Hospitals need to disinfect empty rooms between patients without a person having to move equipment from spot to spot. The product is a mobile UV-C disinfection robot: it drives into an empty room, stands at several positions, irradiates the surfaces round it and moves on.

A small medical-equipment firm will build about 25 a year, each to one hospital's order. Parts and labour should stay under €10,000, for a sale near €25,000. The firm has a general workshop for machining, welding, sheet work, printing and electronic assembly. Its suppliers offer castings, mouldings, formed plastics, extrusions, rubber, springs and finishing.

Floors are smooth and often wet, with ramps, door strips and open stairs. Staff wipe the robot daily with liquid disinfectant. It must not irradiate people. A stop control must be in reach of someone standing and of someone crouching. One person must be able to push the robot away after a stop, or with a flat battery. Lamps, battery and fuses must be replaceable with the robot on its wheels.

| Need | Target or limit |
|---|---|
| UV-C dose 1 m from the robot's axis | 100 mJ/cm² in 5 minutes |
| Light source spans at least | 0.7 to 1.2 m above the floor |
| Length, width, height | 700, 600, 1,650 mm at most |
| Circle for turning on the spot | 800 mm at most |
| Mass | 70 kg at most |
| Speed | 0.6 m/s at least |
| Ramp; door strip | 1:12; 10 mm |
| Supply; draw with lamps lit | 25.6 V; 330 W |
| Running time with lamps lit | 2.4 h |
| Stair edge | stops before any wheel reaches it, wet or dry |
| Stability (IEC 60601-1) | 10° tilt; push of 15% of its weight at the top |

## Design

**How much light, and how tall**

The dose sets the lamps. I assume that a third of a 36 W low-pressure lamp's power leaves as UV-C, 12 W. Six lamps give 72 W; spread over a sphere of 1 m radius, 12.6 m², that is 5.7 W/m², or 172 mJ/cm² in 5 minutes. I take off a third for ageing, dirt and light lost at the column, which leaves 115. Four lamps would leave 76, so it is six.

An 843 mm T5 lamp standing at 560 mm has its clear tube from about 597 to 1,366 mm, which covers the height asked for. The head above it ends at 1,460 mm.

The lamps need a spine. A cage of six 12 mm rods on a 110 mm radius would shade a tenth of the light. I put one 100 × 3 mm aluminium tube inside the lamp circle instead. Polished, it throws light back out, and it shields the head's cables. An M8 tie rod at 5 kN clamps it between a turned foot and hub, so nothing is welded to the polished tube. A push of 15% of 60 kg, 88 N at the top, bends its lower joint with 88 N m. The joint starts to open at 5,000 × (50² + 47²)/(4 × 50) = 118 N m, so it stays shut while the rod keeps 3.7 kN; how much uneven tightening and settling take off has to be measured.

**Turning beside a bed and crossing a door strip**

The wheels can drive at one end or in the middle. With the axle 200 mm off centre, the far end would sweep about 1,000 mm. With it in the middle they sweep about 670, so two driven wheels stand amidships and four swivel casters hold the corners.

On a 1:12 ramp 60 kg pulls back with 49 N, or 2 N m at each 165 mm wheel. A direct-drive hub motor rated at 5 N m, 12 peak, does that without a gearbox. A geared motor on the axle line would have to fit beside the battery: 302 mm between the wheel carriers, less 194 for the pack, leaves 54 mm a side. At 486°/s the hub motor gives 0.7 m/s.

The front casters carry about 143 N and need 133 N of push to start up a 10 mm strip. That is 5.5 N m a wheel, within peak torque. Once they are up, the chassis at the axle has risen by 5.5 mm. Rigid drive wheels would then hang in the air, so they need springs. A trailing arm is the simple answer, but 12 N m over an 80 mm arm shifts the tyre's load by 150 N, nearly all it has. I let each carrier slide vertically on two 12 mm hardened shafts, with ±15 mm of travel.

Two springs of 3.4 N/mm, 58 N each as fitted, plus the wheel unit's own weight put about 165 N on each tyre. At a grip of 0.6 the pair pushes with 198 N. At full droop a tyre keeps only some 60 N.

The hardest case for the running gear is the whole robot, 590 N, on one wheel as it tips over sideways. The tyre runs 63 mm outside the guides, which makes 37 N m. Over two guides and 38 mm between bearing centres, each linear bearing takes 490 N, against a static rating near 600. The margin is thin, and one overload dents the tracks for good: the bearings must pass a jolt in this stance, or be set farther apart. The axle, with its flats, sees 590 × 49 = 28,900 N mm at the carrier's face, about 70 MPa. The motor's two 6003 bearings share the load, far below their rating.

**Low weight and stacked decks**

The battery is a flat 25.6 V, 40 Ah pack in a bent steel tray under the base plate, 32 mm above the floor. Its 1,024 Wh covers 330 W × 2.4 h = 792 Wh. The base plate is 6 mm steel: it takes the casters' M6 threads directly and puts about 9 kg low down. Above it, sawn profile posts carry three laser-cut aluminium decks: ballasts and board on the first, scanners on the second, the column on the third.

Cost decides the skins. If an injection tool for a body this size costs €60,000, three years' output carries €800 of it per robot, for one shell. I vacuum form the covers, side shells and shoulder in ASA and the scanner window in smoked polycarbonate. That asks for draft, open shapes and routed edges. Lugs, brackets, rails, hood and head tray are printed ASA, which needs no tools and bonds to the shells. Guide blocks and carriers are milled, because bearing alignment depends on them. The head and collar stand nearest the light and are painted.

**Keeping light and motion away from people**

Five presence radars, four in the head and one looking forward through the shoulder, have their contacts in series with the lamp contactor's coil. Stop buttons sit at 1,424 mm on the head and on the rear panel. Both face the rear, out of reach of someone crouching in front, so a third sits 300 mm up in the front cover. All three run through a two-channel safety relay. It cuts both contactors, the driver's torque input and the inverter's enable input. The 5 N m spring brakes then fall in; a ramp needs 2.

Four downward sensors meet the floor 618 mm ahead and astern, 406 mm before the nearest caster. On a dry floor the brakes give 121 N: from 0.7 m/s, with 100 ms of delay, that stops the robot in 191 mm. Down a wet ramp, friction of 0.3 leaves 50 N, and it takes 364 mm.

The main bought parts are motors, casters, lamps, holders, linear bearings, sensors, battery and power electronics. Motor cables have slack for the suspension, scanner leads have a service loop, and lamp leads rise through grommets to the holders.

**Building and wiping**

Assembly goes upward: running gear and power units on the base plate, then the decks with their units, column foot, core, shoulder and head frame. Lamps, hood, battery and covers come last. A sealed well round the lamp feet drains rearward over the shoulder.

For service each side shell comes off after one screw and each cover after two more. The front cover's stop button has a slack lead, so that the cover can be set down ahead of the robot. The battery slides out behind, and the lamps draw upward once the hood and keepers are off.

**Against the brief**

None of the changes below is in the model that follows; wider stance, bumpers and handles hold up its release.

- Dose: estimated at 115 mJ/cm²; to be tested.
- Light source: met, 597 to 1,366 mm.
- Size: met, about 605 × 540 × 1,460 mm, stop buttons included.
- Turning circle: met, about 670 mm.
- Mass: 60 kg by estimate; to be weighed.
- Speed: met, 0.7 m/s.
- Ramp: met, 2 N m against 5, and 49 N against 99 of grip on a wet floor.
- Door strip: met by calculation on a dry floor, but narrowly: to roll up it from standstill the drive wheels need a grip of √(82.5² − 72.5²)/72.5 = 0.54, against 0.6; to be tested. At a friction of 0.3 the tyres push with 99 N against the casters' 133, so from standstill on a wet floor it is missed. Halted there, the controller must back it off 300 mm, twice the 150 it needs to reach 0.7 m/s on 99 N, and take the strip at a run: 0.7 m/s brings 14.7 J, lifting it 10 mm takes 5.9; to be tested wet.
- Supply: met, 25.6 V. Draw: 11 A for the lamps and 2 A for controls make about 330 W, which leaves no margin; to be measured, and if it is more, inverter or ballasts must waste less.
- Running time: met by calculation, with 77% of the battery used.
- Stair edge: met by calculation, 364 mm against 406; to be tested.
- Tilt: met. With the casters swung inward, the base is 142 mm to the side under a centre of mass near 235 mm, good for about 30°.
- Push: missed. Rearward, the casters can stand as little as 152 mm behind the axle, and 152/1,460 is 10% at best. Sideways, rigid wheels would give 228/1,460, just over 15%, but the springs let the robot lean, and I estimate 77 N, 13%, at best. Casters and wheels must stand farther out, at the cost of a larger body beside beds; how far, both ways, a sum with the springs must show, and whether the robot with its bumpers then keeps within 700 × 600 mm and the 800 mm turning circle. The floor sensors must then look as much farther out.
- People: that the radars see everyone isn't shown yet; to be tested, lamps out, on people moving and lying still. Stops: met, on the head for someone standing, and on the front cover and rear panel for someone crouching.
- Pushing by hand: met, with 49 N and the rolling drag up a ramp, except over a door strip. A switch lifts the brakes; with a flat battery there are levers, but the side shells must come off first. A door strip takes 133 N, but a level push above 37.5 + 164 × 143/133 = 214 mm tips the robot over its front casters, 164 mm ahead of the axle, before they climb. It needs a low handle at each end to lift it over; the effort, drive wheels included, has to be tested.
- Service on its wheels: met for lamps, battery and fuses. Band and shoulder come off only over the core, after the head.
- Wiping: not shown. The well is drained and some joints have seals, but the rims of shoulder and hood have none, and the rear panel's fan slots are open. Whether liquid stays out, and whether ASA and polycarbonate bear the hospital's disinfectant without cracking, needs a trial.
- Cost: not costed; parts and labour must be priced against €10,000 before release. Formed skins, printed small parts and gearless hub motors serve it.

Other weak spots: there is no touch bumper and no handle to move it by, the casters swing within a few millimetres of the shells, and the plastics' life under UV-C is untested. Samples must be aged under the lamps, and the casters' room checked on formed shells. Bumpers at both ends must join the safety relay's circuit; how far the bumpers can soften a stop of 191 mm, or 364 down a wet ramp, has to be worked out.

design.py (build123d, millimetres) builds the pieces and their assembly, and ends with product, the parts list, where each made piece names the folder of its shop programs. Its other words: bodies: what moves as one, the first standing still; joins: how the copies of a body hold; joints: a tree, each at 0 in the pose drawn; holds_by: the pair that keeps a setting, or hand, or load; stops: copies that meet at the end of a range; rolls: how it runs on the floor; springs: their two ends; cables: drawn only; order: each copy with the way it comes from, and how far; show: about six seconds of the product at work; along: threaded on before the wire is fixed; yearly: how many are made in a year; spec: the ratings, loads, sizes and flows of such a product; drives: what moves each axis. Part 1 of 4:

FILE: design.py
"""UV-C disinfection robot: a two-wheel base on four casters, six lamps round a polished core, and a camera head. It looks along -y."""

import math
from functools import cache

from build123d import *


# ---------------------------------------------------------------- formed shells
WALL, BODY_WALL = 3, 4  # band and shoulder; covers and side shells, which take the knocks
SKIRT_Z, LEDGE_Z = 30, 359
EDGE_R = 6
LEVELS = [10, 60, 110, 160, 210, 260, 306, LEDGE_Z - EDGE_R, 390]
# Plan outlines: half width, half length and fullness at the front, half length and fullness at the rear
OVAL_ROWS = [(a, b, 2.45, b, 2.45) for a, b in [(238, 300), (233, 297), (228, 294), (222, 291), (216, 288), (209, 285), (202, 282), (194, 279), (187, 276)]]
CHEEK_ROWS = [(260, 260, 5.9, 250, 5.0), (266, 262, 5.9, 252, 5.2), (269, 262, 5.8, 254, 5.4), (267, 260, 5.5, 254, 5.4),
              (257, 254, 4.9, 250, 4.9), (236, 243, 4.1, 241, 4.1), (211, 231, 3.4, 231, 3.4), (186, 220, 2.8, 220, 2.8), (166, 211, 2.5, 211, 2.5)]
HIP_ROWS = [(a, b, n, b, n) for a, b, n in [(253, 243, 5.0), (251, 241, 5.0), (249, 239, 5.0), (246, 237, 4.9), (239, 233, 4.6), (222, 227, 3.9), (198, 216, 3.25), (173, 206, 2.65)]]
BLEND = 12
SHELL_PROUD = 7
SHELL_EDGE_X, SHELL_TOP_Z = 100, LEDGE_Z - 1
SHELL_REAR_LIFT = 18
SHELL_OUTLINE = [(0, SHELL_TOP_Z, 0), (140, SHELL_TOP_Z, 250), (242, 317, 90), (269, 228, 250), (294, 95, 120)]  # y, z, corner radius
SHELL_TOE_Y, SHELL_TOE_R = 285, 16
ARCH_X, COVER_GAP = 210, 1.5  # behind the side shells the covers are sawn open, and meet
LEDGE_OPENING, LEDGE_T = (296, 390, 55), 3.5  # the ledge is routed to its thickness
CASTER_ARCH = (140, 78, 12)  # from this x, up to this z, corner radius: room for the casters' swing behind the side shells
BAND_Z = LEDGE_Z + COVER_GAP
BAND_ROWS = [(189, 277, 2.45, 277, 2.45), (175, 258, 2.42, 253, 2.62)]
SEAL_H, SEAL_W, SEAL_LEG = 3, 6, 8  # the sponge under the band's rim, which the ledge squeezes to 2, and its leg inside the band
SEAM_TAPE, SEAM_TAPE_H = 2, 95  # foam between the covers' sawn edges
BAND_OPENING = (262, 376, 50)
BAND_SCREWS = [(sx * 50, sy * 204) for sx in (1, -1) for sy in (1, -1)]
SHOULDER_Z, COLLAR_Z = 442, 573
SHOULDER_SKIRT = [(SHOULDER_Z - 12, (184, 271, 2.5, 266, 2.75)), (497, (173, 251, 2.5, 245, 2.9))]
SHOULDER_CREASE = [(500, (172, 249.5, 2.5, 243.5, 2.9)), (503, (169.5, 246, 2.5, 240, 2.9)), (505, (166.5, 240, 2.5, 234, 2.87))]
SHOULDER_TOP = [(512, (158, 218, 2.45, 213, 2.75)), (520, (148, 193, 2.38, 189, 2.58)), (528, (138, 167, 2.28, 164, 2.4)), (536, (128, 143, 2.17, 141, 2.22)),
                (543, (120, 126, 2.07, 125, 2.08)), (550, (112.5, 114, 2.01, 114, 2.01))]
NECK_Z, NECK_R, NECK_LEAN = 557, 99, 26  # a cone from NECK_Z up to the rim of radius NECK_R
GLUE_LINE = 0.15
WELL_R, WELL_Z = 94, 559
WELL_FLOOR = 7
WELL_BOTTOM = WELL_Z - WELL_FLOOR
DRAIN_D, DRAIN_Z = 5, WELL_Z + 2  # the well drains rearward over the outside of the shoulder

# ---------------------------------------------------------------- chassis
BASE_Z, BASE_T = 100, 6
BASE_TOP = BASE_Z + BASE_T
BASE_X, TONGUE_X, TONGUE_Y = 200, 68, 276
BASE_END = [(BASE_X, 214, 10), (128, 251, 10), (TONGUE_X, 251, 4), (TONGUE_X, TONGUE_Y, 6)]  # x, y, corner radius
EAR_X, EAR_Y = 260, (90, 128)
POST_CORE, POST_THREAD = 4.2, 16  # 20 x 20 slot 6 profile
LOWER_POST, UPPER_POST = 148, 95
DECK_T, TOP_DECK_T = 3, 5
EQUIPMENT_Z = BASE_TOP + LOWER_POST
EQUIPMENT_TOP = EQUIPMENT_Z + DECK_T
SCANNER_Z = EQUIPMENT_TOP + UPPER_POST
SCANNER_TOP = SCANNER_Z + DECK_T
TOP_DECK_Z = SCANNER_TOP + UPPER_POST
TOP_DECK_TOP = TOP_DECK_Z + TOP_DECK_T
BAND_TOP = TOP_DECK_TOP + WALL
BAND_LEVELS = [BAND_Z - 20, BAND_TOP - EDGE_R]
EQUIPMENT_DECK, SCANNER_DECK, TOP_DECK = (380, 464, 110), (330, 460, 115), (310, 456, 130)  # width, length, corner radius
CORNERS = [(1, -1), (-1, -1), (1, 1), (-1, 1)]
SIDES = (1, -1)  # the robot's left, then its right
POSTS = [(sx * 112, sy * 132) for sx, sy in CORNERS]
MIDDLE_POSTS = [(sx * 137, sy * 132) for sx, sy in CORNERS]
TOP_POSTS = [(sx * 100, sy * 172) for sx, sy in CORNERS]  # beyond the scanners, so that their shadows never cross
CLEAR = {3: 3.4, 4: 4.5, 5: 5.5, 6: 6.6, 8: 9}
PITCH = {3: 0.5, 4: 0.7, 5: 0.8, 6: 1, 8: 1.25}
CLINCH = {3: (4.2, 6.3, 1.5), 4: (5.4, 7.9, 2), 6: (8.7, 11, 4)}  # hole, body, height
WASHER = {4: (9, 4.3, 0.8), 5: (10, 5.3, 1), 8: (16, 8.4, 1.6), 12: (24, 13, 2.5)}  # ISO 7089
STANDOFF_D = {3: 4.2, 4: 7.1}
SUNK_HEAD = 6.72  # ISO 10642 M3
LEAD_IN = 0.5
GROMMET_HOLE, GROMMET_BORE = 24, 19
BASE_GROMMETS, MOTOR_CABLE = [(138, 84), (-138, 84)], 6
EQUIPMENT_GROMMETS = {"mains": (140, -92), "controls": (-150, 92), "computer": (-52, 92), "signals": (0, 45), "rear": (85, 92), "front": (5, -62)}
LAMP_GROMMETS = [(76, -109), (-76, -109)]
SIGNAL_GROMMET, RADAR_GROMMET, CLIFF_GROMMET = EQUIPMENT_GROMMETS["signals"], (0, -120), (42, -5)
SCANNER_GROMMETS = [*LAMP_GROMMETS, SIGNAL_GROMMET, CLIFF_GROMMET]
HATCH_GASKET_T, WINDOW_GASKET_T, GASKET_W = 4, 5, 7  # soft self-adhesive EPDM foam

# ---------------------------------------------------------------- running gear
WHEEL_D, WHEEL_W, WHEEL_X = 165, 45, 228
AXLE_Z = WHEEL_D / 2
AXLE_D, AXLE_FLATS = 17, 14
BRAKE_D, BRAKE_L = 84, 19
LEVER_L, LEVER_W, LEVER_T, LEVER_THROW = 115, 14, 3, 30  # the brake's hand release; it stands above the tyre
TRAVEL = 15
GUIDE_X, GUIDE_Y, GUIDE_D, SPIGOT_D = 165, 45, 12, 8
GUIDES = [(sx * GUIDE_X, sy * GUIDE_Y) for sx in SIDES for sy in (1, -1)]
BLOCK_T, BLOCK_BACK, BLOCK_FRONT, BLOCK_Y, BLOCK_R = 12, -32, 16, 62, 5
NOTCH_X, NOTCH_Y, CABLE_BAY_X = -17, 28, 124
SEAT_D, SEAT_DEPTH = 24.5, 2
LOWER_SEAT_Z, UPPER_SEAT_Z = BASE_TOP + BLOCK_T - SEAT_DEPTH, EQUIPMENT_Z - BLOCK_T + SEAT_DEPTH
SPIGOT_L = BLOCK_T - SEAT_DEPTH - 0.5
BUSH_D, BUSH_PLAY, BUSH_L = 21, 0.02, 30  # LM12UU linear ball bearing, set with retaining compound
BUFFER_D, BUMP_D, BUFFER_BORE, BUFFER_L = 24, 17, 11.7, 5
CARRIER_W, CARRIER_H, CARRIER_Y, LEG_Y, CARRIER_R = 28, 68, 62, 25, 7
CARRIER_Z = LOWER_SEAT_Z + BUFFER_L + TRAVEL
CARRIER_TOP = CARRIER_Z + CARRIER_H
SPRING_Z = CARRIER_TOP + WASHER[12][2]
BUMP_Z = SPRING_Z + TRAVEL
BUMP_L = UPPER_SEAT_Z - BUMP_Z
CLAMP_GAP, AXLE_SLOT, CAP_H, CLAMP_Y, CLAMP_THREAD = 1, 17.1, 19, 17, 17
SLOT_DEPTH = (AXLE_FLATS - CLAMP_GAP) / 2
SPRING_WIRE, SPRING_D, SPRING_COILS, SPRING_FREE = 2.1, 24, 5.5, 54.5  # 3.4 N/mm, 58 N as fitted
SPRING_L = UPPER_SEAT_Z - SPRING_Z
CASTER_X, CASTER_FRONT, CASTER_REAR = 166, -188, 176  # as far out as they can swing inside the side shells
CASTERS = [(s * CASTER_X, y) for y in (CASTER_FRONT, CASTER_REAR) for s in SIDES]
CASTER_D, CASTER_W, CASTER_TRAIL, CASTER_PLATE, CASTER_PITCH = 75, 25, 24, (60, 3), 46
CASTER_HOLES = [(sx * CASTER_PITCH / 2, sy * CASTER_PITCH / 2) for sx, sy in CORNERS]
CASTER_SCREWS = [(x + u, y + v) for x, y in CASTERS for u, v in CASTER_HOLES]

# ---------------------------------------------------------------- battery, tray and shell mounts
BATTERY, BATTERY_Z = (194, 460, 64), 32  # a flat pack under the base plate, which slides out rearward
BATTERY_END = BATTERY[1] / 2
SHEET_T, BEND_R = 2, 2
TRAY_X, TRAY_Y, FLANGE_X, LIP_W, LIP_H = BATTERY[0] / 2 + 1, BATTERY_END - 5, 121, 150, 22
PAD, PAD_T, PAD_ROOM = (150, 18), 6, 4
STRAP_W, STRAP_T, STRAP_Y, STRAP_Z = 20, 5, BATTERY_END + PAD_ROOM, 56
STRAP_SCREWS = [(112, 0), (-112, 0)]
RAIL_X, RAIL_Y, RAIL_H, RAIL_RELIEF = 241, 125, 20, (257, 90)
RAIL_STUDS, STUD, STUD_HOLE = [(249, 110), (249, -110)], (8, 7, 8), 8.6  # diameter, length, thread length
SHELL_SCREW_X, SHELL_SCREW_Z, WELL_NUT = 122, 130, (8, 11, 12, 3.4)  # at the rear edge; shank, its length, flange, its thickness
HOOK_X, HOOK_W, HOOK_T, HOOK_PEG, HOOK_FOOT = 172, 30, 10, (8, 7), 34
HOOK_PLAY = 0.4
LUG_W, LUG_T, LUG_Y, LUG_PLAY, LUG_LEAD_IN, LUG_PILOT = 80, 18, 258, 1.5, 4, 16
BRACKET_W, BRACKET_X, BRACKET_T, BRACKET_Z = 56, 130, 14, 298
BRACKET_SCREWS = [(sx * 138, sy * 18) for sx, sy in CORNERS]
SEAM_SCREW_Y, SEAM_SCREW_Z = 15, 312

# ---------------------------------------------------------------- column
LAMP_L, LAMP_D, LAMP_CAP = 843, 15, (19, 37)  # T5 germicidal lamp with a G10q base
LAMP_PINS, PIN = [(sx * 3.96, sy * 3.18) for sx, sy in CORNERS], (2.35, 7.5)
LAMP_RINGS = (258, 612)
LAMP_R, LAMP_Z, LAMP_LEAN = 81, 560, 1.25
LAMP_ANGLES = [60 * k for k in range(6)]  # from +x
CORE_D = 100
CORE_WALL = 3
CORE_BORE = CORE_D - 2 * CORE_WALL
MOUTH_L, MOUTH_ANGLE = 3, 20  # a lead-in at each end of the bore, wider at its mouth than the O-ring in its groove (ISO 3601-2)
MOUTH_D = CORE_BORE + 2 * MOUTH_L * math.tan(math.radians(MOUTH_ANGLE))
FOOT_D, FOOT_T, FOOT_SPIGOT, FOOT_PILOT, FOOT_PCD = 158, 10, 30, (84, 3), 140
PLUG_D, PLUG_BORE = CORE_BORE - 1, 80  # it clears the smallest bore of extruded tube, and an O-ring centres the tube
RING_CORD, PLUG_RING, GROOVE_D, GROOVE_W, GROOVE_LAND = 3, 88, 89.2, 4, 5
CLOCK_PIN, CLOCK_AT, CLOCK_NOTCH = (5, 10), 6, (5.1, 10)  # a dowel in each spigot and a notch in each end of the core, at the rear
CORE_Z = TOP_DECK_TOP + FOOT_T
CABLE_HOLE, CABLE_HOLES = GROMMET_HOLE, [(0, 25), (0, -25)]
LAMP_PLATE_D, PLATE_T, COLLAR_STANDOFF = 196, 5, 25
LAMP_PLATE_Z = WELL_BOTTOM - COLLAR_STANDOFF
LAMP_PLATE_TOP = LAMP_PLATE_Z + PLATE_T
SPACER_D, SPACER_WALL, SPACER_L = 12, 2.5, LAMP_PLATE_Z - CORE_Z
SOCKET_PITCH, SOCKET_EAR, LEAD_HOLE, LEAD_BUSH, LAMP_HOLE = 29, 3, 10, 7, 22
CORE_HOLE = CORE_D + 1.5
SEAL_SEAT = (CORE_D + 1.6 * RING_CORD, 3.6)  # diameter and depth: the O-ring round the core is squeezed by a fifth
BOOT_H, BOOT_GRIP, BOOT_FLANGE = 11, 0.2, (25, 1.5)  # over the well's floor; it grips cap, holder and collar
TIE_ROD_L, TIE_ROD_TOP = 980, 1419  # screwed into the foot and locked there, and drawn to 5 kN at the head

# ---------------------------------------------------------------- head
HEAD_Z, TRAY_R, TRAY_FLOOR, TRAY_WALL, TRAY_H = 1393, 93, 3, 2.5, 15
CORE_L = HEAD_Z - CORE_Z
HUB_T, HUB_SPIGOT, HUB_FLOOR, HUB_SCREWS = 7, 20, 10, [(30, 0), (-30, 0)]
HEAD_PLATE_D = 179
HEAD_PLATE_Z = HEAD_Z + HUB_T
HOOD_Z = HEAD_PLATE_Z + PLATE_T
HOOD_SIDE = [(96, 0), (101, 5), (102.5, 16), (100.5, 31), (95, 40), (87, 44)]  # radius, height over HOOD_Z
HOOD_H = 55
LID_PLAY = 0.3
LID_R, HOOD_TOP = HOOD_SIDE[-1][0] - LID_PLAY, HOOD_SIDE[-1][1]  # the lid's seam lies at the foot of the dome
LID_RIM, LID_ROOM = 5, [(75, 0), (73, 3), (20, 12)]
LID_SEAT = HOOD_TOP - LID_RIM
LID_H = HOOD_H - LID_SEAT
HOOD_ROOM = [(TRAY_R + 0.3, 0), (TRAY_R + 0.3, 3.2), (98, 8), (99.4, 16), (98.5, 19), (80, LID_SEAT - 2), (80, LID_SEAT)]
CAMERA, CAMERA_Y, CAMERA_Z, LENS_BASE, LENS_D = (175, 33, 30), -103, 1426, 120, 21
CAMERA_SCREW_X, CAMERA_LEAD_X, CAMERA_BACK = 18, -45, 3
NOSE_FRONT, NOSE_ROOT = (CAMERA_Y + 4, 185, 39, 19.4), (-10, 202, 41, 18)  # y, width, height, corner radius
NOSE_BLEND = 10
RADAR_ANGLES, RADAR_R, RADAR_HOLES = (30, 150, 210, 330), 80, [(-11, 5.5), (-11, -5.5)]
BOSS_D, INSERT_L = 10, 6
HEAD_STOP_Y, HEAD_STOP_Z, HEAD_STOP_WALL, HEAD_STOP_SEAT = 98, 1424, 3, 25
HEAD_STOP_D, HEAD_STOP_L = 16, 20
FRONT_STOP_Z = 300  # a second button of this type, in the front cover, for someone crouching there
KEEPER_R, KEEPER_W, KEEPER_T, KEEPER_FOOT, KEEPER_LOBE = 49, 12, 5, 2.5, 20
LAMP_GRIP = LAMP_CAP[0] - 0.6  # the bore of the grommet round a lamp's top

# ---------------------------------------------------------------- rear panel
PANEL_Y, PANEL_Z, PANEL_LEAN = 267, 232, 4  # its inner face; it stands on the chassis, behind a window in the rear cover
PANEL_W, PANEL_T, PANEL_FOOT_Y, PANEL_TOP_Y = 138, 2, 248, 209
PANEL_FOOT_SCREWS, PANEL_TOP_SCREWS = [(50, 258), (-50, 258)], [(45, 219), (-45, 219)]
PANEL_NOTCH = (44, -100)  # width and upper edge of the opening for the rear range radar
WINDOW, WINDOW_Z = (124, 196, 12), 236
FRAME_SILL, FRAME_TOP, FRAME_DEPTH, FRAME_FALL, FRAME_GAP = -90, 102, 12, 6, 3.3  # up the panel; the sill falls outward; the gasket's room
CONTROL_HOLE, KEYWAY = 22.5, (3.2, 1.7)  # IEC 60947-5-1 controls; the keyway's width and depth
STOP_AT, RESET_AT, SWITCH_AT, CHARGE_AT, SOUNDER_AT, RELEASE_AT = (34, 4), (-34, 4), (-34, -68), (34, -70), (0, -30), (40, -35)  # seen from behind
CONTROLS = [STOP_AT, RESET_AT, SWITCH_AT, CHARGE_AT, SOUNDER_AT, RELEASE_AT]
FANS, FAN, FAN_PITCH, FAN_HOLE = [(-32, 68), (32, 68)], (60, 25), 50, 50
FAN_HOLES = [(sx * FAN_PITCH / 2, sy * FAN_PITCH / 2) for sx, sy in CORNERS]
FAN_SCREWS = [(x + u, y + v) for x, y in FANS for u, v in FAN_HOLES]
VENT_W, VENT_PITCH = 4, 7

# ---------------------------------------------------------------- electrics: places, screw holes and terminals
FLANGE_T, PORT_H = 2.5, 8
INVERTER_AT, INVERTER, INVERTER_HOLES = (0, -78), (196, 78, 55), [(sx * 105, sy * 25) for sx, sy in CORNERS]
INVERTER_PORTS = {"plus": (-80, -16), "minus": (-80, 16), "mains": (80, 16), "earth": (80, -16), "enable": (-30, -24)}
DRIVER_AT, DRIVER, DRIVER_HOLES = (0, 20), (146, 97, 31), [(sx * 80, sy * 33) for sx, sy in CORNERS]
DRIVER_PORTS = {"plus": (56, 30), "minus": (-56, 30), "left": (56, -10), "right": (-56, -10), "bus": (22, 0), "torque off": (22, -34), "release": (-21, 0)}
CONTACTORS_AT, CONTACTOR, SMALL_HOLES = [CASTERS[2], CASTERS[1]], (38, 42, 45), [(0, 27), (0, -27)]
CONTACTOR_PORTS = {"in": (10, -10), "out": (-10, -10), "coil": (10, 10), "mirror": (-10, 10)}
RESISTORS_AT, RESISTOR, RESISTOR_HOLES, RESISTOR_PORTS = [(166, 120), (-166, -130)], (32, 16, 14), [(22, 0), (-22, 0)], {"in": (10, 0), "out": (-10, 0)}
BUS_AT, BUS = CASTERS[3], (38, 42, 30)
BUS_PORTS = {name: (10, 15 - 10 * k) for k, name in enumerate(("in", "drive", "controls", "lamps"))}
FUSE_AT, FUSE, FUSE_PORTS = (100, 195), (20, 42, 18), {"in": (0, 13), "out": (0, -13)}
RELEASE_FUSE_AT, RELEASE_FUSE_PORTS = (124, 195), {"in": FUSE_PORTS["out"], "out": FUSE_PORTS["in"]}
MINUS_AT, MINUS_BASE, MINUS_BAR = (-100, 195), (16, 42, 14), (12, 40, 4)
MINUS_PORTS = {name: (0, 15 - 10 * k) for k, name in enumerate(("battery", "controls", "lamps", "drive"))}
BATTERY_PORTS, BATTERY_PORT_Z = {"plus": 84, "minus": -84, "charge": -64, "data": 64}, 48  # x on its rear face
BALLASTS_AT, BALLAST, BALLAST_HOLES = [(0, -195), (0, -150), (0, -105)], (176, 40, 30), [(94, 0), (-94, 0)]
BALLAST_PORTS = {"left": (76, 0), "right": (-76, 0), "in": (58, 0), "on": (-58, 0)}
COMPUTER_AT, COMPUTER, COMPUTER_HOLES = (0, 135), (130, 110, 45), [(sx * 71, sy * 40) for sx, sy in CORNERS]
COMPUTER_PORTS = {name: (21 * (k - 2.5), -43) for k, name in enumerate(("supply", "front scanner", "rear scanner", "camera", "bus", "board"))} | {"battery": (52.5, 43)}
CONVERTERS_AT, CONVERTER, CONVERTER_HOLES = [(-88, 42), (-88, -38)], (62, 58, 28), [(37, 0), (-37, 0)]
CONVERTER_PORTS = {"in": (-20, 18), "on": (-20, -18), "out": (20, 18)}
RELAY_AT, RELAY, DIN_RAIL, DIN_HOLES = (0, -186), (53, 90, 58), (90, 35, 7.5), [(36, 0), (-36, 0)]  # DIN 43880 case of three modules, on an EN 60715 top-hat rail
RELAY_PORTS = {name: (x, 32 - 16 * k) for x, names in ((12, ("torque off", "drive", "drive mirror", "reset", "board")), (-12, ("enable", "stop", "head stop", "lamps", "lamps mirror")))
               for k, name in enumerate(names)}
SCANNER_Y, SCANNER_HOLES = 160, [(sx * 22, sy * 22) for sx, sy in CORNERS]
SCANNER_SOCKET, SCANNER_PLUG, SCANNER_PORT_H = 34, (12, 15, 8), 12  # its socket's face, from its axis
HATCH_Y, HATCH, HATCH_STANDOFF = 18, (62, 98, 5), 6  # from the scanner's axis toward its socket: it comes down on its plate with its plug and the bend of its lead
SCANNER_PLATE, SCANNER_PLATE_HOLES = (80, 140, 6), [(sx * 25, HATCH_Y + sy * 62) for sx, sy in CORNERS]
SCANNER_SEAT_Z = SCANNER_TOP - HATCH_STANDOFF
FRONT_RADAR_Y, RANGE_RADAR_Y, ENDS = 175, 270, (270, 90)  # ENDS: the bearings of front and rear
CLIFF_AT, CLIFF_SPLAY, CLIFF_DIP = (76, 196), 30, 42  # under the top deck; each beam turns outward from the way of travel, and dips through the band
CLIFF, CLIFF_EYE, CLIFF_PORT, CLIFF_HOLES = (22, 28, 24), (3, 0, -14), (-14, 0, -17), [(-19, 8), (-19, -8)]
CORNER_NAMES = ("front left", "front right", "rear left", "rear right")
BOARD_AT, BOARD, BOARD_STANDOFF = (85, 0), (100, 120, 1.6), 12
BOARD_HOLES = [(sx * 45, sy * 55) for sx, sy in CORNERS]
BOARD_PORTS = {"supply": (28, -52), "relay": (-22, -52), "right fan": (-30, 52), "left fan": (-17, 52), "sounder": (-4, 52), "computer": (24, 52), "head": (43, 10),
               "front radar": (43, -16), "front range": (-43, -38), "rear range": (43, 40), "charger": (9, 52), "release": (35, 52),
               **{f"{name} cliff": (-43, 13 * k - 25) for k, name in enumerate(CORNER_NAMES)}}
BOARD_Z = EQUIPMENT_Z + BOARD_STANDOFF
BASE_EARTH, DECK_EARTH, FOOT_EARTH = (162, -116), (112, -72), (32, -56)
TAG_T, TAG_PITCH, TAG_H = 1, 20, 9

UP = (Align.CENTER, Align.CENTER, Align.MIN)
HANG = (Align.CENTER, Align.CENTER, Align.MAX)
FLIP = Rot(180, 0, 0)
REARWARD = Plane((0, 0, 0), x_dir=(-1, 0, 0), z_dir=(0, 1, 0)).location


def polar(radius, *angles):
    return [(radius * math.cos(math.radians(a)), radius * math.sin(math.radians(a))) for a in angles]


def shifted(places, holes):
    return [(x + u, y + v) for x, y in places for u, v in holes]


def turned(angles, radius, holes):
    """Holes of a part that stands at this radius, once at each angle."""
    return [tuple(Vector(radius + u, v).rotate(Axis.Z, a))[:2] for a in angles for u, v in holes]


def carried(places, holes):
    """Holes of a part that stands, turned, at each of these places."""
    return [tuple((place * Pos(u, v)).position)[:2] for place in places for u, v in holes]


SCANNERS = [Pos(0, -SCANNER_Y), Pos(0, SCANNER_Y) * Rot(0, 0, 90)]  # the front one's lead leaves rearward, the rear one's to the side
CLIFF_PLACES = [Pos(sx * CLIFF_AT[0], sy * CLIFF_AT[1], TOP_DECK_Z) * Rot(0, 0, sy * (90 - sx * CLIFF_SPLAY)) for sx, sy in CORNERS]
BASE_UNIT_SCREWS = (shifted([INVERTER_AT], INVERTER_HOLES) + shifted([DRIVER_AT], DRIVER_HOLES) + shifted([*CONTACTORS_AT, BUS_AT, FUSE_AT, RELEASE_FUSE_AT, MINUS_AT], SMALL_HOLES)
                    + shifted([COMPUTER_AT], COMPUTER_HOLES) + shifted(RESISTORS_AT, RESISTOR_HOLES))
DECK_UNIT_SCREWS = shifted(BALLASTS_AT, BALLAST_HOLES) + shifted(CONVERTERS_AT, CONVERTER_HOLES)
DIN_SCREWS = shifted([RELAY_AT], DIN_HOLES)
DECK_NUTS = [*DECK_UNIT_SCREWS, DECK_EARTH]
BOARD_SCREWS = shifted([BOARD_AT], BOARD_HOLES)
SCANNER_SCREWS = carried(SCANNERS, SCANNER_HOLES)
HATCH_SCREWS = carried(SCANNERS, SCANNER_PLATE_HOLES)
CLIFF_SCREWS = carried(CLIFF_PLACES, CLIFF_HOLES)
SHELL_STUDS = [(s * x, y) for s in SIDES for x, y in RAIL_STUDS]
FOOT_SCREWS = polar(FOOT_PCD / 2, *(a + 30 for a in LAMP_ANGLES))
SOCKETS = polar(LAMP_R, *LAMP_ANGLES)
SOCKET_SCREWS = turned(LAMP_ANGLES, LAMP_R, [(0, SOCKET_PITCH / 2), (0, -SOCKET_PITCH / 2)])
COLLAR_SCREWS = polar(86, *(a + 30 for a in LAMP_ANGLES))
LAMP_TOPS = polar(LAMP_R - (HEAD_PLATE_Z + PLATE_T / 2 - LAMP_Z) * math.tan(math.radians(LAMP_LEAN)), *LAMP_ANGLES)
HOOD_SCREWS = polar(83, 45, 135, 225, 315)
HEAD_TRAY_SCREWS = polar(80, 90, 270)
RADAR_SCREWS = turned(RADAR_ANGLES, RADAR_R, RADAR_HOLES)
FRONT_RADAR_SCREWS = turned(ENDS[:1], FRONT_RADAR_Y, RADAR_HOLES)
RANGE_RADAR_SCREWS = turned(ENDS, RANGE_RADAR_Y, RADAR_HOLES)
KEEPER_SCREWS = polar(KEEPER_R, 30, -30, 150, 210)
PANEL_PLANE = Plane((0, PANEL_Y, PANEL_Z), x_dir=(-1, 0, 0), z_dir=Vector(0, 1, 0).rotate(Axis.X, PANEL_LEAN))
NECK_SLOPE = math.tan(math.radians(NECK_LEAN))


# ================================================================ sculpted bodies
def oval(row, t):
    """The radius of a plan outline at the angle t."""
    half_length, fullness = row[1:3] if math.sin(t) < 0 else row[3:5]
    return (abs(math.cos(t) / row[0]) ** fullness + abs(math.sin(t) / half_length) ** fullness) ** (-1 / fullness)


def blended(p, q):
    """The larger of two radii, with a soft change from one to the other."""
    return (p + q + math.hypot(p - q, BLEND)) / 2


def rings(levels, radius, inset=0, normal=False, start=90, count=64):
    """A closed spline at each level, from the angle start. With inset they lie one wall inside; normal also lowers them, for flat slopes."""
    wires, angles = [], [2 * math.pi * (i / count + start / 360) for i in range(count)]
    for k, z in enumerate(levels):
        lo, hi = max(k - 1, 0), min(k + 1, len(levels) - 1)
        sway = [math.hypot(1, (radius(k, t + 0.01) - radius(k, t - 0.01)) / 0.02 / radius(k, t)) for t in angles]
        lean = [(radius(lo, t) - radius(hi, t)) / (levels[hi] - levels[lo]) for t in angles]
        drop = inset * math.sin(math.atan(sum(lean) / count)) if normal else 0
        radii = [radius(k, t) - inset * math.hypot(s, m) + drop * m for t, s, m in zip(angles, sway, lean)]
        points = [(r * math.cos(t), r * math.sin(t), z - drop) for r, t in zip(radii, angles)]
        wires.append(Wire([Edge.make_spline(points, periodic=True, parameters=list(range(count + 1)))]))
    return wires


def slab(z0, z1, half_width=400):
    return Solid.make_box(2 * half_width, 800, z1 - z0, Plane((-half_width, -400, z0)))


def sewn(belts):
    """One solid from lofts that stand on each other."""
    faces = [max(Solid.make_loft(belt).faces(), key=lambda f: f.bounding_box().size.Z) for belt in belts]
    return Solid(Shell([Face(belts[0][0]), *faces, Face(belts[-1][-1])]))


def tub(levels, radius, inset):
    """Walls through the levels, a rounded edge and a flat top."""
    wall, r = rings(levels, radius, inset, start=180), EDGE_R - inset
    turns = [math.radians(a) for a in (30, 60, 90)]
    edge = [rings(levels, radius, inset + r * (1 - math.cos(a)), start=180)[-1].translate((0, 0, r * math.sin(a))) for a in turns]
    return sewn([wall, [wall[-1], *edge]])


@cache
def shell_form(inset=0):
    return Solid.make_loft(rings(LEVELS, lambda k, t: blended(oval(OVAL_ROWS[k], t) + SHELL_PROUD, oval(CHEEK_ROWS[k], t)), inset))


@cache
def body_form(inset=0):
    return tub(LEVELS[:-1], lambda k, t: blended(oval(OVAL_ROWS[k], t), oval(HIP_ROWS[k], t)), inset)


@cache
def seam_seat(sx, sy):
    """The outside of a cover under one of its side screws; z points outward."""
    point, normal = max(body_form().find_intersection_points(Axis((0, SEAM_SCREW_Y, SEAM_SCREW_Z), (1, 0, 0))), key=lambda hit: hit[0].X)
    return Plane((sx * point.X, sy * point.Y, point.Z), z_dir=(sx * normal.X, sy * normal.Y, normal.Z))


@cache
def shell_seats(side):
    """Under a side shell's screw: the outside of the shell, and of the rear cover; z points outward."""
    point, normal = max(shell_form().find_intersection_points(Axis((side * SHELL_SCREW_X, 0, SHELL_SCREW_Z), (0, 1, 0))), key=lambda hit: hit[0].Y)
    under = max(body_form().find_intersection_points(Axis(point, normal)), key=lambda hit: hit[0].Y)[0]
    return Plane(point, z_dir=normal), Plane(under, z_dir=normal)


@cache
def front_stop_seat():
    """The outside of the front cover under its stop button; z points outward."""
    point, normal = min(body_form().find_intersection_points(Axis((0, 0, FRONT_STOP_Z), (0, -1, 0))), key=lambda hit: hit[0].Y)
    return Plane(point, z_dir=normal)


@cache
def band_form(inset=0):
    return tub(BAND_LEVELS, lambda k, t: oval(BAND_ROWS[k], t), inset)


def band_radius(z, t):
    low, high = (oval(row, t) for row in BAND_ROWS)
    return low + (high - low) * (z - BAND_LEVELS[0]) / (BAND_LEVELS[1] - BAND_LEVELS[0])


def neck_radius(z, inset=0):
    return NECK_R + (COLLAR_Z - z) * NECK_SLOPE - inset / math.cos(math.radians(NECK_LEAN))


@cache
def shoulder_form(inset=0):
    """Skirt, rounded crease, sloping top and conical neck, each a loft of its own."""
    neck = [(z, (neck_radius(z), neck_radius(z), 2, neck_radius(z), 2)) for z in (NECK_Z, NECK_Z + 0.5, COLLAR_Z + 12)]
    skirt = [SHOULDER_SKIRT[0], (SHOULDER_SKIRT[1][0] - 0.5, SHOULDER_SKIRT[1][1]), SHOULDER_SKIRT[1]]
    rows = [*skirt, *SHOULDER_CREASE, *SHOULDER_TOP, *neck]
    wires = rings([z for z, _ in rows], lambda k, t: oval(rows[k][1], t), inset, normal=True)
    crease_end = 2 + len(SHOULDER_CREASE)
    return sewn([wires[:2], [wires[1], *wires[3:crease_end + 1]], [*wires[crease_end:-3], wires[-2]], wires[-2:]])


def shell_outline():
    """The trimmed edge of a side shell, seen from the side: y along, z up."""
    half = [(y, z) for y, z, _ in SHELL_OUTLINE[1:]]
    corners = [(-SHELL_TOE_Y, SKIRT_Z), (0, SKIRT_Z), (SHELL_TOE_Y, SKIRT_Z + SHELL_REAR_LIFT), *half[::-1], *[(-y, z) for y, z in half]]
    radii = [r for _, _, r in SHELL_OUTLINE[1:]]
    with BuildSketch() as outline:
        with BuildLine():
            FilletPolyline(*corners, radius=[SHELL_TOE_R, 3000, SHELL_TOE_R, *radii[::-1], *radii], close=True)
        make_face()
    return outline.sketch


# ================================================================ formed shells
def make_cover(end):
    """Half of the black body, which is formed as one tub; its ledge slides in between the scanner deck and the band. end: -1 for the front, 1 for the rear."""
    with BuildPart() as cover:
        add(body_form())
        add(body_form(BODY_WALL), mode=Mode.SUBTRACT)
        with Locations((0, end * COVER_GAP / 2, SKIRT_Z)):
            Box(2 * ARCH_X, 400, LEDGE_Z, align=(Align.CENTER, Align.MIN if end > 0 else Align.MAX, Align.MIN), mode=Mode.INTERSECT)
        with BuildSketch(Plane.XY.offset(LEDGE_Z)):
            RectangleRounded(*LEDGE_OPENING)
        extrude(amount=-BODY_WALL, mode=Mode.SUBTRACT)
        split(bisect_by=Plane.XY.offset(SCANNER_TOP + LEDGE_T), keep=Keep.BOTTOM)
        with BuildSketch(Plane.XZ):
            with Locations(*[(s * (CASTER_ARCH[0] + 50), CASTER_ARCH[1] - 50) for s in SIDES]):
                RectangleRounded(100, 100, CASTER_ARCH[2])
        extrude(amount=400, both=True, mode=Mode.SUBTRACT)
        with Locations(*[seam_seat(s, end) for s in SIDES]):
            Cylinder(CLEAR[5] / 2, 4 * BODY_WALL, mode=Mode.SUBTRACT)
    return cover.part


def make_front_cover():
    half, seat, opening = make_cover(-1), front_stop_seat(), keyed_hole(HEAD_STOP_D + 0.3, (2, 1.7))
    with BuildPart() as cover:
        add(half)
        with BuildSketch(seat):
            add(opening)
        extrude(amount=2 * BODY_WALL, both=True, mode=Mode.SUBTRACT)
    return cover.part


def make_rear_cover():
    half = make_cover(1)
    with BuildPart() as cover:
        add(half)
        with BuildSketch(Plane.XZ):
            with Locations((0, WINDOW_Z)):
                RectangleRounded(*WINDOW)
        extrude(amount=-400, mode=Mode.SUBTRACT)
        with Locations(*[shell_seats(s)[1] for s in SIDES]):
            Cylinder(WELL_NUT[0] / 2, 4 * BODY_WALL, mode=Mode.SUBTRACT)
    return cover.part


@cache
def make_left_shell():
    outline = shell_outline()
    with BuildPart() as shell:
        add(shell_form())
        add(shell_form(BODY_WALL), mode=Mode.SUBTRACT)
        with BuildSketch(Plane.YZ.offset(SHELL_EDGE_X)):
            add(outline)
        extrude(amount=200, mode=Mode.INTERSECT)
        with Locations(shell_seats(1)[0]):
            Cylinder(CLEAR[5] / 2, 4 * BODY_WALL, mode=Mode.SUBTRACT)
    return shell.part


def make_right_shell():
    return mirror(make_left_shell(), Plane.YZ)


def make_band():
    with BuildPart() as band:
        add(band_form())
        add(band_form(WALL), mode=Mode.SUBTRACT)
        split(bisect_by=Plane.XY.offset(BAND_Z))
        with BuildSketch(Plane.XY.offset(BAND_TOP)):
            RectangleRounded(*BAND_OPENING)
            with Locations(*BAND_SCREWS):
                Circle(CLEAR[5] / 2)
        extrude(amount=-WALL, mode=Mode.SUBTRACT)
    return band.part


def make_shoulder():
    with BuildPart() as shoulder:
        add(shoulder_form())
        add(slab(SHOULDER_Z, COLLAR_Z), mode=Mode.INTERSECT)
        add(shoulder_form(WALL), mode=Mode.SUBTRACT)
        with BuildSketch(Plane.XZ.offset(-WELL_R)):
            with Locations((0, DRAIN_Z)):
                Circle(DRAIN_D / 2)
        extrude(amount=-20, mode=Mode.SUBTRACT)
    return shoulder.part


# ================================================================ printed pieces
def make_collar():
    """The well in the shoulder's neck, with a seat for the core's seal and a drain; its floor stands on z = 0."""
    height, inset = COLLAR_Z - WELL_BOTTOM, WALL + GLUE_LINE
    with BuildPart() as collar:
        with BuildSketch(Plane.XZ):
            Polygon((0, 0), (neck_radius(NECK_Z, inset), 0), (neck_radius(NECK_Z, inset), NECK_Z - WELL_BOTTOM), (neck_radius(COLLAR_Z, inset), height), (WELL_R, height),
                    (WELL_R, WELL_FLOOR), (0, WELL_FLOOR), align=None)
        revolve(axis=Axis.Z)
        with Locations((0, 0, WELL_FLOOR)):
            CounterBoreHole(CORE_HOLE / 2, SEAL_SEAT[0] / 2, SEAL_SEAT[1])
        with Locations(*SOCKETS):
            Hole(LAMP_HOLE / 2)
        with Locations(*COLLAR_SCREWS):
            Hole(CLEAR[4] / 2)
        with BuildSketch(Plane.XZ.offset(1 - WELL_R)):
            with Locations((0, DRAIN_Z - WELL_BOTTOM)):
                Circle(DRAIN_D / 2)
        extrude(amount=-20, mode=Mode.SUBTRACT)
    return collar.part


def make_lamp_keeper():
    """A boss over each of three lamps stops it after 2 mm, with 5 mm of its pins still in the holder; its feet stand on z = 0."""
    with BuildPart() as keeper:
        with BuildSketch(Plane.XY.offset(KEEPER_FOOT)):
            SlotArc(Edge.make_circle(KEEPER_R, start_angle=-60, end_angle=60), KEEPER_W)
            with PolarLocations(math.hypot(*LAMP_TOPS[0]) - 4, 3, -60, 180):
                SlotCenterToCenter(8, KEEPER_LOBE)
        extrude(amount=KEEPER_T)
        with Locations(*KEEPER_SCREWS[:2], *LAMP_TOPS[:2], LAMP_TOPS[-1]):
            Cylinder(BOSS_D / 2, KEEPER_FOOT, align=UP)
        with Locations(*KEEPER_SCREWS[:2]):
            Hole(CLEAR[3] / 2)
    return keeper.part


def make_head_tray():
    with BuildPart() as tray:
        Cylinder(TRAY_R, TRAY_H, align=UP)
        with Locations((0, 0, TRAY_FLOOR)):
            Cylinder(TRAY_R - TRAY_WALL, TRAY_H, align=UP, mode=Mode.SUBTRACT)
        chamfer(tray.edges().filter_by(GeomType.CIRCLE).sort_by(SortBy.RADIUS)[-2:], LEAD_IN)
        with Locations(*HOOD_SCREWS, *HEAD_TRAY_SCREWS):
            Cylinder(BOSS_D / 2, HUB_T, align=UP)
        Hole(CORE_HOLE / 2)
        with Locations(*LAMP_TOPS):
            Hole(LAMP_HOLE / 2 - 0.5)
        with Locations(*[Pos(x, y) * FLIP for x, y in HOOD_SCREWS + HEAD_TRAY_SCREWS]):
            CounterSinkHole(CLEAR[3] / 2, SUNK_HEAD / 2, counter_sink_angle=90)
    return tray.part


def make_hood():
    """A puck that runs out into the camera's nose, with a seat for the lid; its rim stands on z = 0."""
    middle, back = CAMERA_Z - HOOD_Z, CAMERA_Y + CAMERA[1]
    stop = Plane((0, HEAD_STOP_Y, HEAD_STOP_Z - HOOD_Z), x_dir=(-1, 0, 0), z_dir=(0, 1, 0))
    with BuildPart() as room:
        with BuildSketch(Plane.XZ):
            Polygon((0, LID_SEAT), (0, 0), *HOOD_ROOM, align=None)
        revolve(axis=Axis.Z)
        with Locations((0, back + CAMERA_BACK, TRAY_H - HUB_T - PLATE_T + 0.5)):
            Box(250, 60, HOOD_H, align=(Align.CENTER, Align.MAX, Align.MIN), mode=Mode.SUBTRACT)
        with Locations(*HOOD_SCREWS):
            Cylinder(BOSS_D / 2, HOOD_H, align=UP, mode=Mode.SUBTRACT)
        with Locations(stop.offset(-HEAD_STOP_WALL - 1)):
            Box(HEAD_STOP_SEAT + 8, HOOD_H, 10, align=UP, mode=Mode.SUBTRACT)
        with Locations(stop.offset(-HEAD_STOP_WALL)):
            Cylinder(HEAD_STOP_SEAT / 2, HEAD_STOP_L, align=HANG)
    with BuildPart() as hood:
        with BuildSketch(Plane.XZ):
            with BuildLine():
                Polyline(HOOD_SIDE[-1], (0, HOOD_TOP), (0, 0), HOOD_SIDE[0])
                Spline(*HOOD_SIDE)
            make_face()
        puck = revolve(axis=Axis.Z)
        for (y, width, height, radius), rise in ((NOSE_FRONT, 0), (NOSE_ROOT, 0.8)):
            with BuildSketch(Plane.XZ.offset(-y)):
                with Locations((0, middle + rise)):
                    RectangleRounded(width, height, radius)
        nose = loft(ruled=True, mode=Mode.PRIVATE)
        nose = nose.fillet(3, nose.faces().sort_by(Axis.Y)[0].edges())
        add(nose)
        fillet(new_edges(puck, nose, combined=hood.part), NOSE_BLEND)
        add(room.part, mode=Mode.SUBTRACT)
        with Locations((0, 0, LID_SEAT)):
            Cylinder(LID_R + LID_PLAY, LID_H, align=UP, mode=Mode.SUBTRACT)
        with BuildSketch(Plane.XZ.offset(-back)):
            with Locations((0, middle)):
                SlotOverall(CAMERA[0] + 0.6, CAMERA[2] + 0.6)
        extrude(amount=CAMERA[1], mode=Mode.SUBTRACT)
        with BuildSketch(Plane.XZ.offset(-back)):
            with Locations((CAMERA_SCREW_X, middle), (-CAMERA_SCREW_X, middle)):
                Circle(CLEAR[3] / 2)
            with Locations((CAMERA_LEAD_X, middle)):
                Circle(7)
        extrude(amount=-CAMERA_BACK, mode=Mode.SUBTRACT)
        with Locations(stop):
            Cylinder(HEAD_STOP_SEAT / 2, 10, align=UP, mode=Mode.SUBTRACT)
        with BuildSketch(stop):
            add(keyed_hole(HEAD_STOP_D + 0.3, (2, 1.7)))
        extrude(amount=-HEAD_STOP_WALL, mode=Mode.SUBTRACT)
        with Locations(*HOOD_SCREWS):
            Cylinder(2, INSERT_L + 2, align=UP, mode=Mode.SUBTRACT)
            with Locations((0, 0, INSERT_L + 2)):
                Cone(2, 0.3, 3, align=UP, mode=Mode.SUBTRACT)
    return hood.part


@cache
def make_left_rail():
    """Glued inside the side shell; it spans the wheel and stands on the ears of the base plate, where its studs drop in."""
    with BuildPart() as rail:
        with BuildSketch(Plane.XY.offset(BASE_TOP)):
            with Locations((RAIL_X, 0)):
                Rectangle(40, 2 * RAIL_Y, align=(Align.MIN, Align.CENTER))
            RectangleRounded(2 * RAIL_RELIEF[0], 2 * RAIL_RELIEF[1], 8, mode=Mode.SUBTRACT)
        extrude(amount=RAIL_H)
        add(shell_form(BODY_WALL + GLUE_LINE), mode=Mode.INTERSECT)
        with Locations(*[(x, y, BASE_TOP) for x, y in RAIL_STUDS]):
            Cylinder(3, 13, align=UP, mode=Mode.SUBTRACT)
    return rail.part


def make_right_rail():
    return mirror(make_left_rail(), Plane.YZ)


def make_shell_hook():
    """Glued inside the side shell; its peg drops into the equipment deck."""
    top, root = EQUIPMENT_TOP + HOOK_T, ARCH_X + 6
    with BuildPart() as hook:
        with BuildSketch(Plane.XZ):
            Polygon((HOOK_X, top), (HOOK_X, EQUIPMENT_TOP - HOOK_PEG[1] + 1), (HOOK_X + 1, EQUIPMENT_TOP - HOOK_PEG[1]), (HOOK_X + HOOK_PEG[0] - 1, EQUIPMENT_TOP - HOOK_PEG[1]),
                    (HOOK_X + HOOK_PEG[0], EQUIPMENT_TOP - HOOK_PEG[1] + 1), (HOOK_X + HOOK_PEG[0], EQUIPMENT_TOP), (root, EQUIPMENT_TOP), (root + 18, top - HOOK_FOOT),
                    (EAR_X, top - HOOK_FOOT), (EAR_X, top), align=None)
        extrude(amount=HOOK_W / 2, both=True)
        add(shell_form(BODY_WALL + GLUE_LINE), mode=Mode.INTERSECT)
    return hook.part

def make_lug(end):
    """Glued inside a cover, in a jig that sets it from the ledge. It slides under the base plate with play, and its pilot enters a notch there."""
    top = BASE_Z - LUG_PLAY
    with BuildPart() as lug:
        with Locations((0, end * (LUG_Y + 30), top)):
            Box(LUG_W, 60, LUG_T, align=HANG)
        chamfer(lug.edges().group_by(Axis.Z)[-1].sort_by_distance((0, 0, top))[0], LUG_LEAD_IN)
        with Locations((0, end * TONGUE_Y, top)):
            Cylinder(LUG_PILOT / 2, BASE_T, align=UP)
        add(body_form(BODY_WALL + GLUE_LINE), mode=Mode.INTERSECT)
    return lug.part


def make_front_lug():
    return make_lug(-1)


def make_rear_lug():
    return make_lug(1)


def frame_outline(border=0, fall=0):
    """The opening of the window frame, on the rear panel."""
    with BuildSketch(mode=Mode.PRIVATE) as outline:
        with Locations((0, FRAME_TOP + border)):
            RectangleRounded(WINDOW[0] + 2 * border, FRAME_TOP - FRAME_SILL + fall + 2 * border, WINDOW[2] + border, align=(Align.CENTER, Align.MAX))
    return outline.sketch


def make_window_frame():
    """Glued inside the rear cover; its flat back, z = 0, presses the gasket on the panel, and its sill sheds liquid outward."""
    outside, back, front = frame_outline(GASKET_W, FRAME_FALL), frame_outline(), frame_outline(fall=FRAME_FALL)
    room = PANEL_PLANE.offset(PANEL_T + FRAME_GAP).location.inverse() * body_form(BODY_WALL + GLUE_LINE)
    with BuildPart() as frame:
        extrude(outside, amount=FRAME_DEPTH)
        loft([back, Pos(0, 0, FRAME_DEPTH) * front], ruled=True, mode=Mode.SUBTRACT)
        add(room, mode=Mode.INTERSECT)
    return frame.part


def make_cover_bracket():
    """It hangs under the scanner deck, and takes one side screw of each cover."""
    seats = [seam_seat(1, end).offset(-BODY_WALL - GLUE_LINE) for end in (1, -1)]
    with BuildPart() as bracket:
        with BuildSketch(Plane.XZ):
            Polygon((BRACKET_X, SCANNER_Z), (BRACKET_X, SCANNER_Z - BRACKET_T), (BRACKET_X + 20, SCANNER_Z - BRACKET_T), (ARCH_X - 26, BRACKET_Z), (ARCH_X, BRACKET_Z),
                    (ARCH_X, SCANNER_Z), align=None)
        extrude(amount=BRACKET_W / 2, both=True)
        add(body_form(BODY_WALL + GLUE_LINE), mode=Mode.INTERSECT)
        with Locations(*seats, *[(x, y, SCANNER_Z) for x, y in BRACKET_SCREWS if x > 0]):
            Cylinder(2.5, 22, mode=Mode.SUBTRACT)
    return bracket.part


# ================================================================ plates
def holes(places, diameter):
    with Locations(*places):
        Circle(diameter / 2, mode=Mode.SUBTRACT)


def keyed_hole(diameter, keyway):
    with BuildSketch(mode=Mode.PRIVATE) as cut_out:
        Circle(diameter / 2)
        Rectangle(keyway[0], diameter / 2 + keyway[1], align=(Align.CENTER, Align.MIN))
    return cut_out.sketch


BASE_TAPS = {6: CASTER_SCREWS, 4: [*BASE_UNIT_SCREWS, *DIN_SCREWS, BASE_EARTH], 3: RANGE_RADAR_SCREWS}
TOP_DECK_TAPS = {3: FRONT_RADAR_SCREWS + CLIFF_SCREWS}
LAMP_PLATE_TAPS = {3: SOCKET_SCREWS}
HEAD_PLATE_TAPS = {3: RADAR_SCREWS + HEAD_TRAY_SCREWS + KEEPER_SCREWS}


def make_base_plate():
    front = GUIDE_X + BLOCK_FRONT
    quarter = [(CABLE_BAY_X, NOTCH_Y, 6), (front, NOTCH_Y, 4), (front, EAR_Y[0], 6), (EAR_X, EAR_Y[0], 6), (EAR_X, EAR_Y[1], 6), (BASE_X, EAR_Y[1], 8), *BASE_END]
    half = [(x, -y, r) for x, y, r in quarter[::-1]] + quarter
    corners = half + [(-x, -y, r) for x, y, r in half]
    with BuildPart() as plate:
        with BuildSketch():
            with BuildLine():
                FilletPolyline(*[c[:2] for c in corners], radius=[c[2] for c in corners], close=True)
            make_face()
            holes([(0, TONGUE_Y), (0, -TONGUE_Y)], LUG_PILOT + 2 * LUG_PLAY)
            holes(POSTS + GUIDES, CLEAR[5])
            holes(PANEL_FOOT_SCREWS, CLEAR[4])
            holes(SHELL_STUDS[::2], STUD_HOLE)
            with Locations(*SHELL_STUDS[1::2]):
                SlotCenterToCenter(3, STUD_HOLE, rotation=90, mode=Mode.SUBTRACT)
            holes(BASE_GROMMETS, GROMMET_HOLE)
            for thread, places in BASE_TAPS.items():
                holes(places, thread)
        extrude(amount=BASE_T)
    return plate.part


def make_equipment_deck():
    with BuildPart() as deck:
        with BuildSketch():
            RectangleRounded(*EQUIPMENT_DECK)
            holes(POSTS + MIDDLE_POSTS + GUIDES, CLEAR[5])
            holes(DECK_NUTS, CLINCH[4][0])
            holes(BOARD_SCREWS, STANDOFF_D[3])
            holes(EQUIPMENT_GROMMETS.values(), GROMMET_HOLE)
            with Locations(*[(s * (HOOK_X + HOOK_PEG[0] / 2), 0) for s in SIDES]):
                RectangleRounded(HOOK_PEG[0] + 2 * HOOK_PLAY, HOOK_W + 5, 1.5, mode=Mode.SUBTRACT)
        extrude(amount=DECK_T)
    return deck.part


def make_scanner_deck():
    with BuildPart() as deck:
        with BuildSketch():
            RectangleRounded(*SCANNER_DECK)
            holes(TOP_POSTS + MIDDLE_POSTS, CLEAR[5])
            holes(BRACKET_SCREWS, CLEAR[4])
            holes(HATCH_SCREWS, STANDOFF_D[4])
            holes(SCANNER_GROMMETS, GROMMET_HOLE)
            with Locations(*[place * Pos(0, HATCH_Y) for place in SCANNERS]):
                RectangleRounded(*HATCH, mode=Mode.SUBTRACT)
        extrude(amount=DECK_T)
        with Locations(*at(PANEL_TOP_SCREWS, DECK_T)):
            CounterSinkHole(CLEAR[3] / 2, SUNK_HEAD / 2, counter_sink_angle=90)
    return deck.part


def make_scanner_plate():
    """It carries a scanner, and closes its hatch from below; four standoffs set it level, and limit the gasket's squeeze."""
    with BuildPart() as plate:
        with BuildSketch():
            with Locations((0, HATCH_Y)):
                RectangleRounded(*SCANNER_PLATE)
            holes(SCANNER_PLATE_HOLES, CLEAR[4])
            holes(SCANNER_HOLES, CLEAR[3])
        extrude(amount=DECK_T)
    return plate.part


def make_top_deck():
    with BuildPart() as deck:
        with BuildSketch():
            RectangleRounded(*TOP_DECK)
            holes([(0, 0)], FOOT_PILOT[0] + 0.6)
            holes(TOP_POSTS, CLEAR[5])
            holes(TOP_DECK_TAPS[3], 3)
            holes(BAND_SCREWS, CLINCH[4][0])
            holes(FOOT_SCREWS, CLINCH[6][0])
            holes([*LAMP_GROMMETS, RADAR_GROMMET], GROMMET_HOLE)
        extrude(amount=TOP_DECK_T)
    return deck.part


def make_lamp_plate():
    with BuildPart() as plate:
        with BuildSketch():
            Circle(LAMP_PLATE_D / 2)
            holes([(0, 0)], CORE_HOLE)
            holes(FOOT_SCREWS, CLEAR[6])
            holes(SOCKETS, LEAD_HOLE)
            holes(COLLAR_SCREWS, STANDOFF_D[4])
            holes(SOCKET_SCREWS, 3)
        extrude(amount=PLATE_T)
    return plate.part


def make_head_plate():
    with BuildPart() as plate:
        with BuildSketch():
            Circle(HEAD_PLATE_D / 2)
            holes([(0, 0)], CLEAR[8])
            holes(CABLE_HOLES, CABLE_HOLE)
            holes(HUB_SCREWS, CLEAR[5])
            holes(LAMP_TOPS, GROMMET_HOLE)
            holes(HOOD_SCREWS, CLEAR[3])
            holes(HEAD_PLATE_TAPS[3], 3)
        extrude(amount=PLATE_T)
    return plate.part


def panel_point(y, z):
    """A place beside the panel: how far up its slope, and how far out from its inner face."""
    return tuple(PANEL_PLANE.to_local_coords(Vector(0, y, z)))[1:]


def panel_corner_y(z):
    """Where the middle of the panel's sheet passes this height."""
    lean = math.radians(PANEL_LEAN)
    return PANEL_Y + PANEL_T / 2 / math.cos(lean) - (z - PANEL_Z) * math.tan(lean)


PANEL_FLANGES = [(BASE_TOP + PANEL_T / 2, PANEL_FOOT_Y, PANEL_FOOT_SCREWS, 4), (SCANNER_Z - PANEL_T / 2, PANEL_TOP_Y, PANEL_TOP_SCREWS, 3)]  # z, free edge, screws, thread


def panel_openings():
    with BuildSketch(mode=Mode.PRIVATE) as openings:
        with Locations(*CONTROLS):
            add(keyed_hole(CONTROL_HOLE, KEYWAY))
        with Locations(*FAN_SCREWS):
            Circle(CLEAR[4] / 2)
        for row in range(-3, 4):
            with Locations(*shifted(FANS, [(0, row * VENT_PITCH)])):
                SlotOverall(round(2 * math.sqrt((FAN_HOLE / 2) ** 2 - (row * VENT_PITCH) ** 2)), VENT_W)
        with Locations((0, PANEL_NOTCH[1])):
            RectangleRounded(PANEL_NOTCH[0], 100, 4, align=(Align.CENTER, Align.MAX))
    return openings.sketch


def make_rear_panel():
    """Its feet stand on the base plate, and its top flange lies under the scanner deck."""
    foot, top = ([panel_point(edge, z), panel_point(panel_corner_y(z), z)] for z, edge, *_ in PANEL_FLANGES)
    openings = panel_openings()
    with BuildPart() as panel:
        with BuildSketch(Plane.YZ):
            with BuildLine():
                FilletPolyline(*foot, *top[::-1], radius=BEND_R + PANEL_T / 2)
            trace(line_width=PANEL_T)
        extrude(amount=PANEL_W / 2, both=True)
        extrude(openings, amount=40, both=True, mode=Mode.SUBTRACT)
        for z, _, screws, size in PANEL_FLANGES:
            with Locations(*[PANEL_PLANE.location.inverse() * place for place in at(screws, z)]):
                Cylinder(CLINCH[size][0] / 2, 2 * PANEL_T, mode=Mode.SUBTRACT)
    return panel.part


def make_battery_tray():
    """A channel under the base plate, with a lip at the front and two tabs for the strap at the open rear; its underside is z = 0."""
    half, radius = SHEET_T / 2, BEND_R + SHEET_T / 2
    x, flange_z = TRAY_X + half, BASE_Z - BATTERY_Z + half
    with BuildPart() as tray:
        with BuildSketch(Plane.XZ):
            with BuildLine():
                FilletPolyline((-FLANGE_X, flange_z), (-x, flange_z), (-x, half), (x, half), (x, flange_z), (FLANGE_X, flange_z), radius=radius)
            trace(line_width=SHEET_T)
        extrude(amount=TRAY_Y, both=True)
        with BuildSketch(Plane.YZ):
            with BuildLine():
                FilletPolyline((-BATTERY_END - half, LIP_H), (-BATTERY_END - half, half), (0, half), radius=radius)
            trace(line_width=SHEET_T)
        extrude(amount=LIP_W / 2, both=True)
        with BuildSketch(Plane.XY.offset(STRAP_Z - BATTERY_Z + SHEET_T)):
            with BuildLine():
                FilletPolyline((x, 0), (x, STRAP_Y - half), (FLANGE_X, STRAP_Y - half), radius=radius)
            trace(line_width=SHEET_T)
            mirror(about=Plane.YZ)
        extrude(amount=STRAP_W / 2, both=True)
        with Locations(*POSTS):
            Hole(CLEAR[5] / 2)
        with Locations(*[Pos(0, 0, SHEET_T - BATTERY_Z) * place for place in strap_places(0)]):
            Hole(CLINCH[4][0] / 2, SHEET_T)
    return tray.part


def make_battery_strap():
    """A bar across the tray's mouth."""
    with BuildPart() as strap:
        with BuildSketch():
            RectangleRounded(2 * FLANGE_X, STRAP_W, 3)
            holes(STRAP_SCREWS, CLEAR[5])
        extrude(amount=STRAP_T)
    return strap.part


def make_battery_pad():
    with BuildPart() as pad:
        with BuildSketch():
            RectangleRounded(*PAD, 3)
        extrude(amount=PAD_T)
    return pad.part


def make_hatch_gasket():
    width, length, radius = HATCH
    with BuildPart() as gasket:
        with BuildSketch():
            RectangleRounded(width + 2 * GASKET_W, length + 2 * GASKET_W, radius + GASKET_W)
            RectangleRounded(*HATCH, mode=Mode.SUBTRACT)
        extrude(amount=HATCH_GASKET_T)
    return gasket.part


def make_window_gasket():
    outside, inside = frame_outline(GASKET_W), frame_outline()
    with BuildPart() as gasket:
        with BuildSketch():
            add(outside)
            add(inside, mode=Mode.SUBTRACT)
        extrude(amount=WINDOW_GASKET_T)
    return gasket.part


def make_control_board():
    with BuildPart() as board:
        with BuildSketch():
            RectangleRounded(*BOARD[:2], 3)
            holes(BOARD_HOLES, 3.2)
        extrude(amount=BOARD[2])
    return board.part


# ================================================================ sawn pieces
POST_FLANK = [(10, 10), (3.1, 10), (3.1, 8.2), (5.5, 8.2), (5.5, 6.6), (3, 4.1), (-3, 4.1), (-5.5, 6.6), (-5.5, 8.2), (-3.1, 8.2), (-3.1, 10)]
POST_OUTLINE = [(x * c - y * s, x * s + y * c) for c, s in ((1, 0), (0, 1), (-1, 0), (0, -1)) for x, y in POST_FLANK]


def make_post(length):
    with BuildPart() as post:
        with BuildSketch():
            Polygon(*POST_OUTLINE, align=None)
            Circle(POST_CORE / 2, mode=Mode.SUBTRACT)
        extrude(amount=length)
        with Locations((0, 0, 0), (0, 0, length - POST_THREAD)):
            Cylinder(2.5, POST_THREAD, align=UP, mode=Mode.SUBTRACT)
    return post.part


def make_lower_post():
    return make_post(LOWER_POST)


def make_upper_post():
    return make_post(UPPER_POST)


def make_tube(outside, inside, length):
    with BuildPart() as tube:
        Cylinder(outside / 2, length, align=UP)
        Hole(inside / 2)
    return tube.part
